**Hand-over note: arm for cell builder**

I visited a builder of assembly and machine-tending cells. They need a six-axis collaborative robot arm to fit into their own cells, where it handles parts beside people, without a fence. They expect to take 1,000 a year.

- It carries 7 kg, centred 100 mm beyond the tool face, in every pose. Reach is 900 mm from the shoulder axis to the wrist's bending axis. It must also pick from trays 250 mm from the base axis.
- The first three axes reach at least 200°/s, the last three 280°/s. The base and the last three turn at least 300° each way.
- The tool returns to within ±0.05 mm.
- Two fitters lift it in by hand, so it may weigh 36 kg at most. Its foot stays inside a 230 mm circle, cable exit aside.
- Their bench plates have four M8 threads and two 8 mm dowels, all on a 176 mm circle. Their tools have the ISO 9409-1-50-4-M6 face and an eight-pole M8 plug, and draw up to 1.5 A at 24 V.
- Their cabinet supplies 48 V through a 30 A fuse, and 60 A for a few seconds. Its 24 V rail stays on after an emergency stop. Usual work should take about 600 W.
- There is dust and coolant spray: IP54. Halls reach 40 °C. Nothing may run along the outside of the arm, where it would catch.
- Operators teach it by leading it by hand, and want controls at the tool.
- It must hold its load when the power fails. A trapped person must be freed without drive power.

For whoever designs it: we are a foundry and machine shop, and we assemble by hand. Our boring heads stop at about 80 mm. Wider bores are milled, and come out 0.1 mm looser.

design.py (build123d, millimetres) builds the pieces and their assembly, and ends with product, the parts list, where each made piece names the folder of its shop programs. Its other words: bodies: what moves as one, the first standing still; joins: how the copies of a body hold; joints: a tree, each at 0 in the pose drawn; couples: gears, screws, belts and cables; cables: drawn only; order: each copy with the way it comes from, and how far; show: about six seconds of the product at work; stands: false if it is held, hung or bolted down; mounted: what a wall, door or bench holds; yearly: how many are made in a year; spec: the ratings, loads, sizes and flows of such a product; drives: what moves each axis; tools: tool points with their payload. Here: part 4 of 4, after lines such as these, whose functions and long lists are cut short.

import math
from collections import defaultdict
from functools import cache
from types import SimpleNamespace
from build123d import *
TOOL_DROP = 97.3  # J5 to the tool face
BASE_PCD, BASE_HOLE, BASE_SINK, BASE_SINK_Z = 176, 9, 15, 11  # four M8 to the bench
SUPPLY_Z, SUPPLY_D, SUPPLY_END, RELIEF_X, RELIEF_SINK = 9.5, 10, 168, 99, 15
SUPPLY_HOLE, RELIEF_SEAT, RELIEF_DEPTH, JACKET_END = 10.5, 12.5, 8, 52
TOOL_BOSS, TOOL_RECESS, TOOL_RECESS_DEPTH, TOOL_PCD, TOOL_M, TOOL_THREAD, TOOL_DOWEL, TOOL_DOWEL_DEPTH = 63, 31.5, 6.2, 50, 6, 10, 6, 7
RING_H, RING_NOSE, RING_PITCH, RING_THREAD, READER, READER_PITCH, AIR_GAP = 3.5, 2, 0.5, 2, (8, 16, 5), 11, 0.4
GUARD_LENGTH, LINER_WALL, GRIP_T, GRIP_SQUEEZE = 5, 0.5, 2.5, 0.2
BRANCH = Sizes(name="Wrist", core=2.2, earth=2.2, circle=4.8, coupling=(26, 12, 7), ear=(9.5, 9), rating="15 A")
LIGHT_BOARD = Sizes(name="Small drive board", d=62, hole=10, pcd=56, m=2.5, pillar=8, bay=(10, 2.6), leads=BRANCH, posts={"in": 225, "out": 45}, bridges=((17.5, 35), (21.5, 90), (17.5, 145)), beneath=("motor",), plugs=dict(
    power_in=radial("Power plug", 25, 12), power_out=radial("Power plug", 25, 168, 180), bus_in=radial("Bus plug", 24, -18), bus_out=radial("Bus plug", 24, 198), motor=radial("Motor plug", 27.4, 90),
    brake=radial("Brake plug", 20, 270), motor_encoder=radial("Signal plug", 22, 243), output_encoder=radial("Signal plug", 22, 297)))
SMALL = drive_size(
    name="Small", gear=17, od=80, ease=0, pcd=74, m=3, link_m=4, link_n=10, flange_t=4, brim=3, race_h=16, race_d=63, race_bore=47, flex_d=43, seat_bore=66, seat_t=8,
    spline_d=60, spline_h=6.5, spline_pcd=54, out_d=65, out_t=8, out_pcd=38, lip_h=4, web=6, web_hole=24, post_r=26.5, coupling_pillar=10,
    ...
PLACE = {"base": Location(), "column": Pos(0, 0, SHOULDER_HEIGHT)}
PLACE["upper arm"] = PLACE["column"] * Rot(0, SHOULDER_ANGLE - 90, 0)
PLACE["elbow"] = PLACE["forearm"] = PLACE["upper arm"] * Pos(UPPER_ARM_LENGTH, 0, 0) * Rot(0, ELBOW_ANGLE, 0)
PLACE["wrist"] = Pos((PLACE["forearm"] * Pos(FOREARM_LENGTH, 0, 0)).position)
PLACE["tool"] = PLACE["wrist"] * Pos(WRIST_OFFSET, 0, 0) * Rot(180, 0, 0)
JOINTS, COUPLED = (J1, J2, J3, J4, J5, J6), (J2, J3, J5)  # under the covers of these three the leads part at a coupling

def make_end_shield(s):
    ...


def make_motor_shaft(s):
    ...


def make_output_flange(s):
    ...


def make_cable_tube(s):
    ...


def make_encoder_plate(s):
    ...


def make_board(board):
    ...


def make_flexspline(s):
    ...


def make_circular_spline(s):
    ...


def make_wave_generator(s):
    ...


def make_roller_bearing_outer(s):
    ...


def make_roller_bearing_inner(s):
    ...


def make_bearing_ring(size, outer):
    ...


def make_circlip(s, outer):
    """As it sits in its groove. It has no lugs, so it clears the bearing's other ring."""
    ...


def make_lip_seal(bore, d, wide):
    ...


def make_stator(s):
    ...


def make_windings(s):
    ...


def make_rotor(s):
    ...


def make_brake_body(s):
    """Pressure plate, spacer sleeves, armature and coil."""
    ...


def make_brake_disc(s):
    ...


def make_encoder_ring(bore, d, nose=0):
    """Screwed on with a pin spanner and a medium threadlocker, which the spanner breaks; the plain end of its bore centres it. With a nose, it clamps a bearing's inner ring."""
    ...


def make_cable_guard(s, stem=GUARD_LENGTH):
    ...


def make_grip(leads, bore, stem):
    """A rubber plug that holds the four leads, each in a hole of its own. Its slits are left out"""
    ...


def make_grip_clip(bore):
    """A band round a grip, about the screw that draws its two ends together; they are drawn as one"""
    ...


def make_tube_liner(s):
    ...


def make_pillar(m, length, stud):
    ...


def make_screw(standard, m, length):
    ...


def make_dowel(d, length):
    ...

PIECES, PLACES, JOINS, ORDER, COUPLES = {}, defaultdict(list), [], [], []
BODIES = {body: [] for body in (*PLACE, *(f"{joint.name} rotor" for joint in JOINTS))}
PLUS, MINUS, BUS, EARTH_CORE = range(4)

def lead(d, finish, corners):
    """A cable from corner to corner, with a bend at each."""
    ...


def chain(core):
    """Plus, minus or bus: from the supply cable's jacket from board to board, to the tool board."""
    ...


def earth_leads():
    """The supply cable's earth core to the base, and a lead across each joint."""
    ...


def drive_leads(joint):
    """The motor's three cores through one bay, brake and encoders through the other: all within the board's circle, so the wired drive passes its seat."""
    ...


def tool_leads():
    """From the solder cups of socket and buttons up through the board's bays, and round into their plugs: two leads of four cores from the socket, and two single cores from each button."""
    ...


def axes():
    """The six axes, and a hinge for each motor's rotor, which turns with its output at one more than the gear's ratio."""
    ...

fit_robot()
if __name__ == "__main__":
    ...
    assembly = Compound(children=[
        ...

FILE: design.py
        *[place * make_lip_seal(*SMALL.seal) for place in PLACES["Small shaft seal"]],  # Small shaft seal
        *[place * make_stator(SMALL) for place in PLACES["Small motor stator"]],  # Small motor stator
        *[place * make_windings(SMALL) for place in PLACES["Small motor windings"]],  # Small motor windings
        *[place * make_rotor(SMALL) for place in PLACES["Small motor rotor"]],  # Small motor rotor
        *[place * make_flexspline(SMALL) for place in PLACES["Small 80:1 flexspline"]],  # Small 80:1 flexspline
        *[place * make_circular_spline(SMALL) for place in PLACES["Small 80:1 circular spline"]],  # Small 80:1 circular spline
        *[place * make_wave_generator(SMALL) for place in PLACES["Small 80:1 wave generator"]],  # Small 80:1 wave generator
        *[place * make_roller_bearing_outer(SMALL) for place in PLACES["Small roller bearing outer ring"]],  # Small roller bearing outer ring
        *[place * make_roller_bearing_inner(SMALL) for place in PLACES["Small roller bearing inner ring"]],  # Small roller bearing inner ring
        *[place * make_motor_shaft(SMALL) for place in PLACES["Small motor shaft"]],  # Small motor shaft
        *[place * make_bearing_ring(SMALL.front_bearing, outer=False) for place in PLACES["Small front bearing inner ring"]],  # Small front bearing inner ring
        *[place * make_bearing_ring(SMALL.front_bearing, outer=True) for place in PLACES["Small front bearing outer ring"]],  # Small front bearing outer ring
        *[place * make_bearing_ring(SMALL.rear_bearing, outer=False) for place in PLACES["Small rear bearing inner ring"]],  # Small rear bearing inner ring
        *[place * make_bearing_ring(SMALL.rear_bearing, outer=True) for place in PLACES["Small rear bearing outer ring"]],  # Small rear bearing outer ring
        *[place * make_bearing_ring(SMALL.tail_bearing, outer=False) for place in PLACES["Small tail bearing inner ring"]],  # Small tail bearing inner ring
        *[place * make_bearing_ring(SMALL.tail_bearing, outer=True) for place in PLACES["Small tail bearing outer ring"]],  # Small tail bearing outer ring
        *[place * make_end_shield(SMALL) for place in PLACES["Small end shield"]],  # Small end shield
        *[place * make_output_flange(SMALL) for place in PLACES["Small output flange"]],  # Small output flange
        *[place * make_cable_tube(SMALL) for place in PLACES["Small cable tube"]],  # Small cable tube
        *[place * make_brake_body(SMALL) for place in PLACES["Small brake body"]],  # Small brake body
        *[place * make_brake_disc(SMALL) for place in PLACES["Small brake disc"]],  # Small brake disc
        *[place * make_encoder_ring(SMALL.front_bearing[0], SMALL.ring_d) for place in PLACES["Small motor encoder ring"]],  # Small motor encoder ring
        *[place * make_encoder_ring(SMALL.tail_bearing[0], SMALL.ring_d, RING_NOSE) for place in PLACES["Small output encoder ring"]],  # Small output encoder ring
        *[place * make_encoder_plate(SMALL) for place in PLACES["Small encoder plate"]],  # Small encoder plate
        *[place * make_circlip(SMALL, outer=False) for place in PLACES["Small shaft circlip"]],  # Small shaft circlip
        *[place * make_circlip(SMALL, outer=True) for place in PLACES["Small bore circlip"]],  # Small bore circlip
        *[place * make_grip_clip(SMALL.tube_bore) for place in PLACES["Small grip clip"]],  # Small grip clip
        PLACES["Board guard"][0] * make_cable_guard(SMALL, GRIP_T),  # Board guard-1
        *[place * make_cable_guard(SMALL) for place in PLACES["Small cable guard"]],  # Small cable guard
        *[place * make_grip(BRANCH, SMALL.tube_bore, GUARD_LENGTH) for place in PLACES["Small cable grip"]],  # Small cable grip
        *[place * make_grip(BRANCH, LIGHT_BOARD.hole, GRIP_T) for place in PLACES["Small board grip"]],  # Small board grip
        *[place * make_tube_liner(SMALL) for place in PLACES["Small tube liner"]],  # Small tube liner
        *[place * make_board(LIGHT_BOARD) for place in PLACES["Small drive board"]],  # Small drive board
        *[place * make_lip_seal(SMALL.out_d, SMALL.od + 1, SMALL.lip_h) for place in PLACES["Small lip seal"]],  # Small lip seal
        PLACES["Small 50:1 flexspline"][0] * make_flexspline(SMALL),  # Small 50:1 flexspline-1
        PLACES["Small 50:1 circular spline"][0] * make_circular_spline(SMALL),  # Small 50:1 circular spline-1
        PLACES["Small 50:1 wave generator"][0] * make_wave_generator(SMALL),  # Small 50:1 wave generator-1
        PLACES["Button head screw M2.5x6"][0] * make_screw("ISO7380", 2.5, 6),  # Button head screw M2.5x6-1
        *[place * make_screw("ISO10642", 3, 8) for place in PLACES["Countersunk screw M3x8"]],  # Countersunk screw M3x8
        *[place * make_dowel(3, 8) for place in PLACES["Dowel 3x8"]],  # Dowel 3x8
        *[place * make_dowel(4, 10) for place in PLACES["Dowel 4x10"]],  # Dowel 4x10
        *[place * make_dowel(5, 12) for place in PLACES["Dowel 5x12"]],  # Dowel 5x12
        *[place * make_pillar(2.5, 7, 4) for place in PLACES["Pillar M2.5x7"]],  # Pillar M2.5x7
        *[place * make_pillar(2.5, 8, 6) for place in PLACES["Pillar M2.5x8"]],  # Pillar M2.5x8
        PLACES["Pillar M2.5x20"][0] * make_pillar(2.5, 20, 6),  # Pillar M2.5x20-1
        *[place * make_pillar(3, 6, 6) for place in PLACES["Pillar M3x6"]],  # Pillar M3x6
        *[place * make_pillar(3, 8, 6) for place in PLACES["Pillar M3x8"]],  # Pillar M3x8
        PLACES["Pillar M3x9"][0] * make_pillar(3, 9, 4),  # Pillar M3x9-1
        *[place * make_pillar(3, 10, 6) for place in PLACES["Pillar M3x10"]],  # Pillar M3x10
        *[place * make_pillar(3, 30, 6) for place in PLACES["Pillar M3x30"]],  # Pillar M3x30
        *[place * make_pillar(3, 40, 6) for place in PLACES["Pillar M3x40"]],  # Pillar M3x40
        *[place * make_screw("ISO4762", 2, 6) for place in PLACES["Screw M2x6"]],  # Screw M2x6
        *[place * make_screw("ISO4762", 2, 10) for place in PLACES["Screw M2x10"]],  # Screw M2x10
        *[place * make_screw("ISO4762", 2.5, 6) for place in PLACES["Screw M2.5x6"]],  # Screw M2.5x6
        *[place * make_screw("ISO4762", 2.5, 8) for place in PLACES["Screw M2.5x8"]],  # Screw M2.5x8
        *[place * make_screw("ISO4762", 2.5, 10) for place in PLACES["Screw M2.5x10"]],  # Screw M2.5x10
        *[place * make_screw("ISO4762", 2.5, 20) for place in PLACES["Screw M2.5x20"]],  # Screw M2.5x20
        *[place * make_screw("ISO4762", 3, 5) for place in PLACES["Screw M3x5"]],  # Screw M3x5
        *[place * make_screw("ISO4762", 3, 6) for place in PLACES["Screw M3x6"]],  # Screw M3x6
        *[place * make_screw("ISO4762", 3, 8) for place in PLACES["Screw M3x8"]],  # Screw M3x8
        *[place * make_screw("ISO4762", 3, 10) for place in PLACES["Screw M3x10"]],  # Screw M3x10
        *[place * make_screw("ISO4762", 3, 12) for place in PLACES["Screw M3x12"]],  # Screw M3x12
        *[place * make_screw("ISO4762", 3, 16) for place in PLACES["Screw M3x16"]],  # Screw M3x16
        *[place * make_screw("ISO4762", 3, 20) for place in PLACES["Screw M3x20"]],  # Screw M3x20
        *[place * make_screw("ISO4762", 3, 25) for place in PLACES["Screw M3x25"]],  # Screw M3x25
        *[place * make_screw("ISO4762", 3, 30) for place in PLACES["Screw M3x30"]],  # Screw M3x30
        *[place * make_screw("ISO4762", 3, 35) for place in PLACES["Screw M3x35"]],  # Screw M3x35
        PLACES["Screw M4x8"][0] * make_screw("ISO4762", 4, 8),  # Screw M4x8-1
        *[place * make_screw("ISO4762", 4, 12) for place in PLACES["Screw M4x12"]],  # Screw M4x12
        *[place * make_screw("ISO4762", 4, 16) for place in PLACES["Screw M4x16"]],  # Screw M4x16
        *[place * make_screw("ISO4762", 4, 25) for place in PLACES["Screw M4x25"]],  # Screw M4x25
        *[place * make_screw("ISO4762", 4, 35) for place in PLACES["Screw M4x35"]],  # Screw M4x35
        *[place * make_screw("ISO4762", 5, 16) for place in PLACES["Screw M5x16"]],  # Screw M5x16
        *[place * make_screw("ISO4762", 5, 30) for place in PLACES["Screw M5x30"]],  # Screw M5x30
        *[place * make_screw("ISO4762", 5, 45) for place in PLACES["Screw M5x45"]],  # Screw M5x45
        *[place * make_screw("ISO4762", 6, 20) for place in PLACES["Screw M6x20"]],  # Screw M6x20
    ])

product = {
    "name": "Six-axis collaborative robot arm, 7 kg",
    "yearly": 1000,
    "pieces": PIECES,
    "bodies": BODIES,
    "joins": JOINS,
    "joints": axes(),
    "couples": COUPLES,
    "drives": [{"joint": joint.name, "by": joint.motor, "rated": joint.rated, "peak": joint.peak, "speed": joint.speed, "brake": True} for joint in JOINTS],
    "tools": [{"on": "Tool flange-1", "at": tuple((PLACE["tool"] * Pos(0, 0, TOOL_DROP)).position), "payload_kg": 7}],
    # 48 V, 600 W in usual work; 30 A, 60 A for seconds, within which the cabinet's planner keeps the sum of all axes. From the cabinet's 30 A fuse and braking shunt by the supply cable and the base
    # connector, then two cores from board to board: 4 mm2 to J3, 1.5 mm2 on to the tool board. Each wrist board has a 15 A fuse at its inlet, for itself and all beyond it.
    # Bus lead, six cores: CAN (1 Mbit/s; each of its seven nodes has a crystal), two safe-torque-off channels, 24 V logic and 24 V release (1 A each, fused in the cabinet). From the logic rail, which stays on, each drive board makes 12 V, 0.25 A and 3.3 V, 0.3 A,
    # for gate drivers, controller and encoders. 24 V (or 12 V), 1.5 A: made from the 48 V on the tool board, for the tool socket, through a shunt; that board's controller cuts it off over 1.6 A, and it is off while the controller is in reset.
    # The cabinet's emergency stop takes away both channels and the 48 V: the gate drivers lose their supply and the brakes close. Its hold-to-run key then feeds the release core, and one brake at a time lifts without drive power.
    # Earth: the supply cable's core to the screw in the base's web; then a lead through each joint, from a post in one link's web to a post on the drive that is screwed into the next. Posts and seats are bare metal.
    # Each motor: its board's three-phase bridge, by three cores (rated and peak: 22 and 48 A in 4 mm2 at J1 and J2, 10 and 22 A in 1.5 mm2 at J3, 4.8 and 11.4 A in 0.75 mm2 at J4 and J5,
    # 4.8 and 13.7 A at J6, whose lower ratio needs that for its peak; the motor plugs bear 15 A).
    # Each brake: its board's switch, pulsed to 24 V to lift and to 10 V to hold, by the brake lead.
    # Each encoder reader: its board's SSI input, by its own lead; the board stores the count of whole turns. Tool socket and both buttons: the tool board, by their own leads.
    "cables": [lead(SUPPLY_D, "black rubber", [("base", Vector(x, 0, SUPPLY_Z)) for x in (SUPPLY_END, JACKET_END)]), *chain(PLUS), *chain(MINUS), *chain(BUS), *earth_leads(),
               *[cable for joint in JOINTS for cable in drive_leads(joint)], *tool_leads()],
    "order": ORDER,
    "show": [{"move": {"J1": -50, "J2": 55, "J3": -25, "J5": -30}, "seconds": 1.4},
             {"move": {"J2": 70, "J3": -20, "J5": -50, "J6": 180}, "seconds": 0.8},
             {"move": {"J2": 30, "J3": -40, "J5": 10}, "seconds": 0.8},
             {"move": {"J1": 60, "J2": 45, "J3": -55, "J4": 90, "J5": -40, "J6": -200}, "seconds": 1.6},
             {"move": {"J1": 0, "J2": 0, "J3": 0, "J4": 0, "J5": 0, "J6": 0}, "seconds": 1.4}],
    "stands": False,
    "mounted": ["Base-1"],
    "spec": {"grams": 32000, "volts": 48, "watts": 600, "ip": 54, "mates": [["Base-1", f"PCD {BASE_PCD}"], ["Tool flange-1", f"PCD {TOOL_PCD}"]]},
}
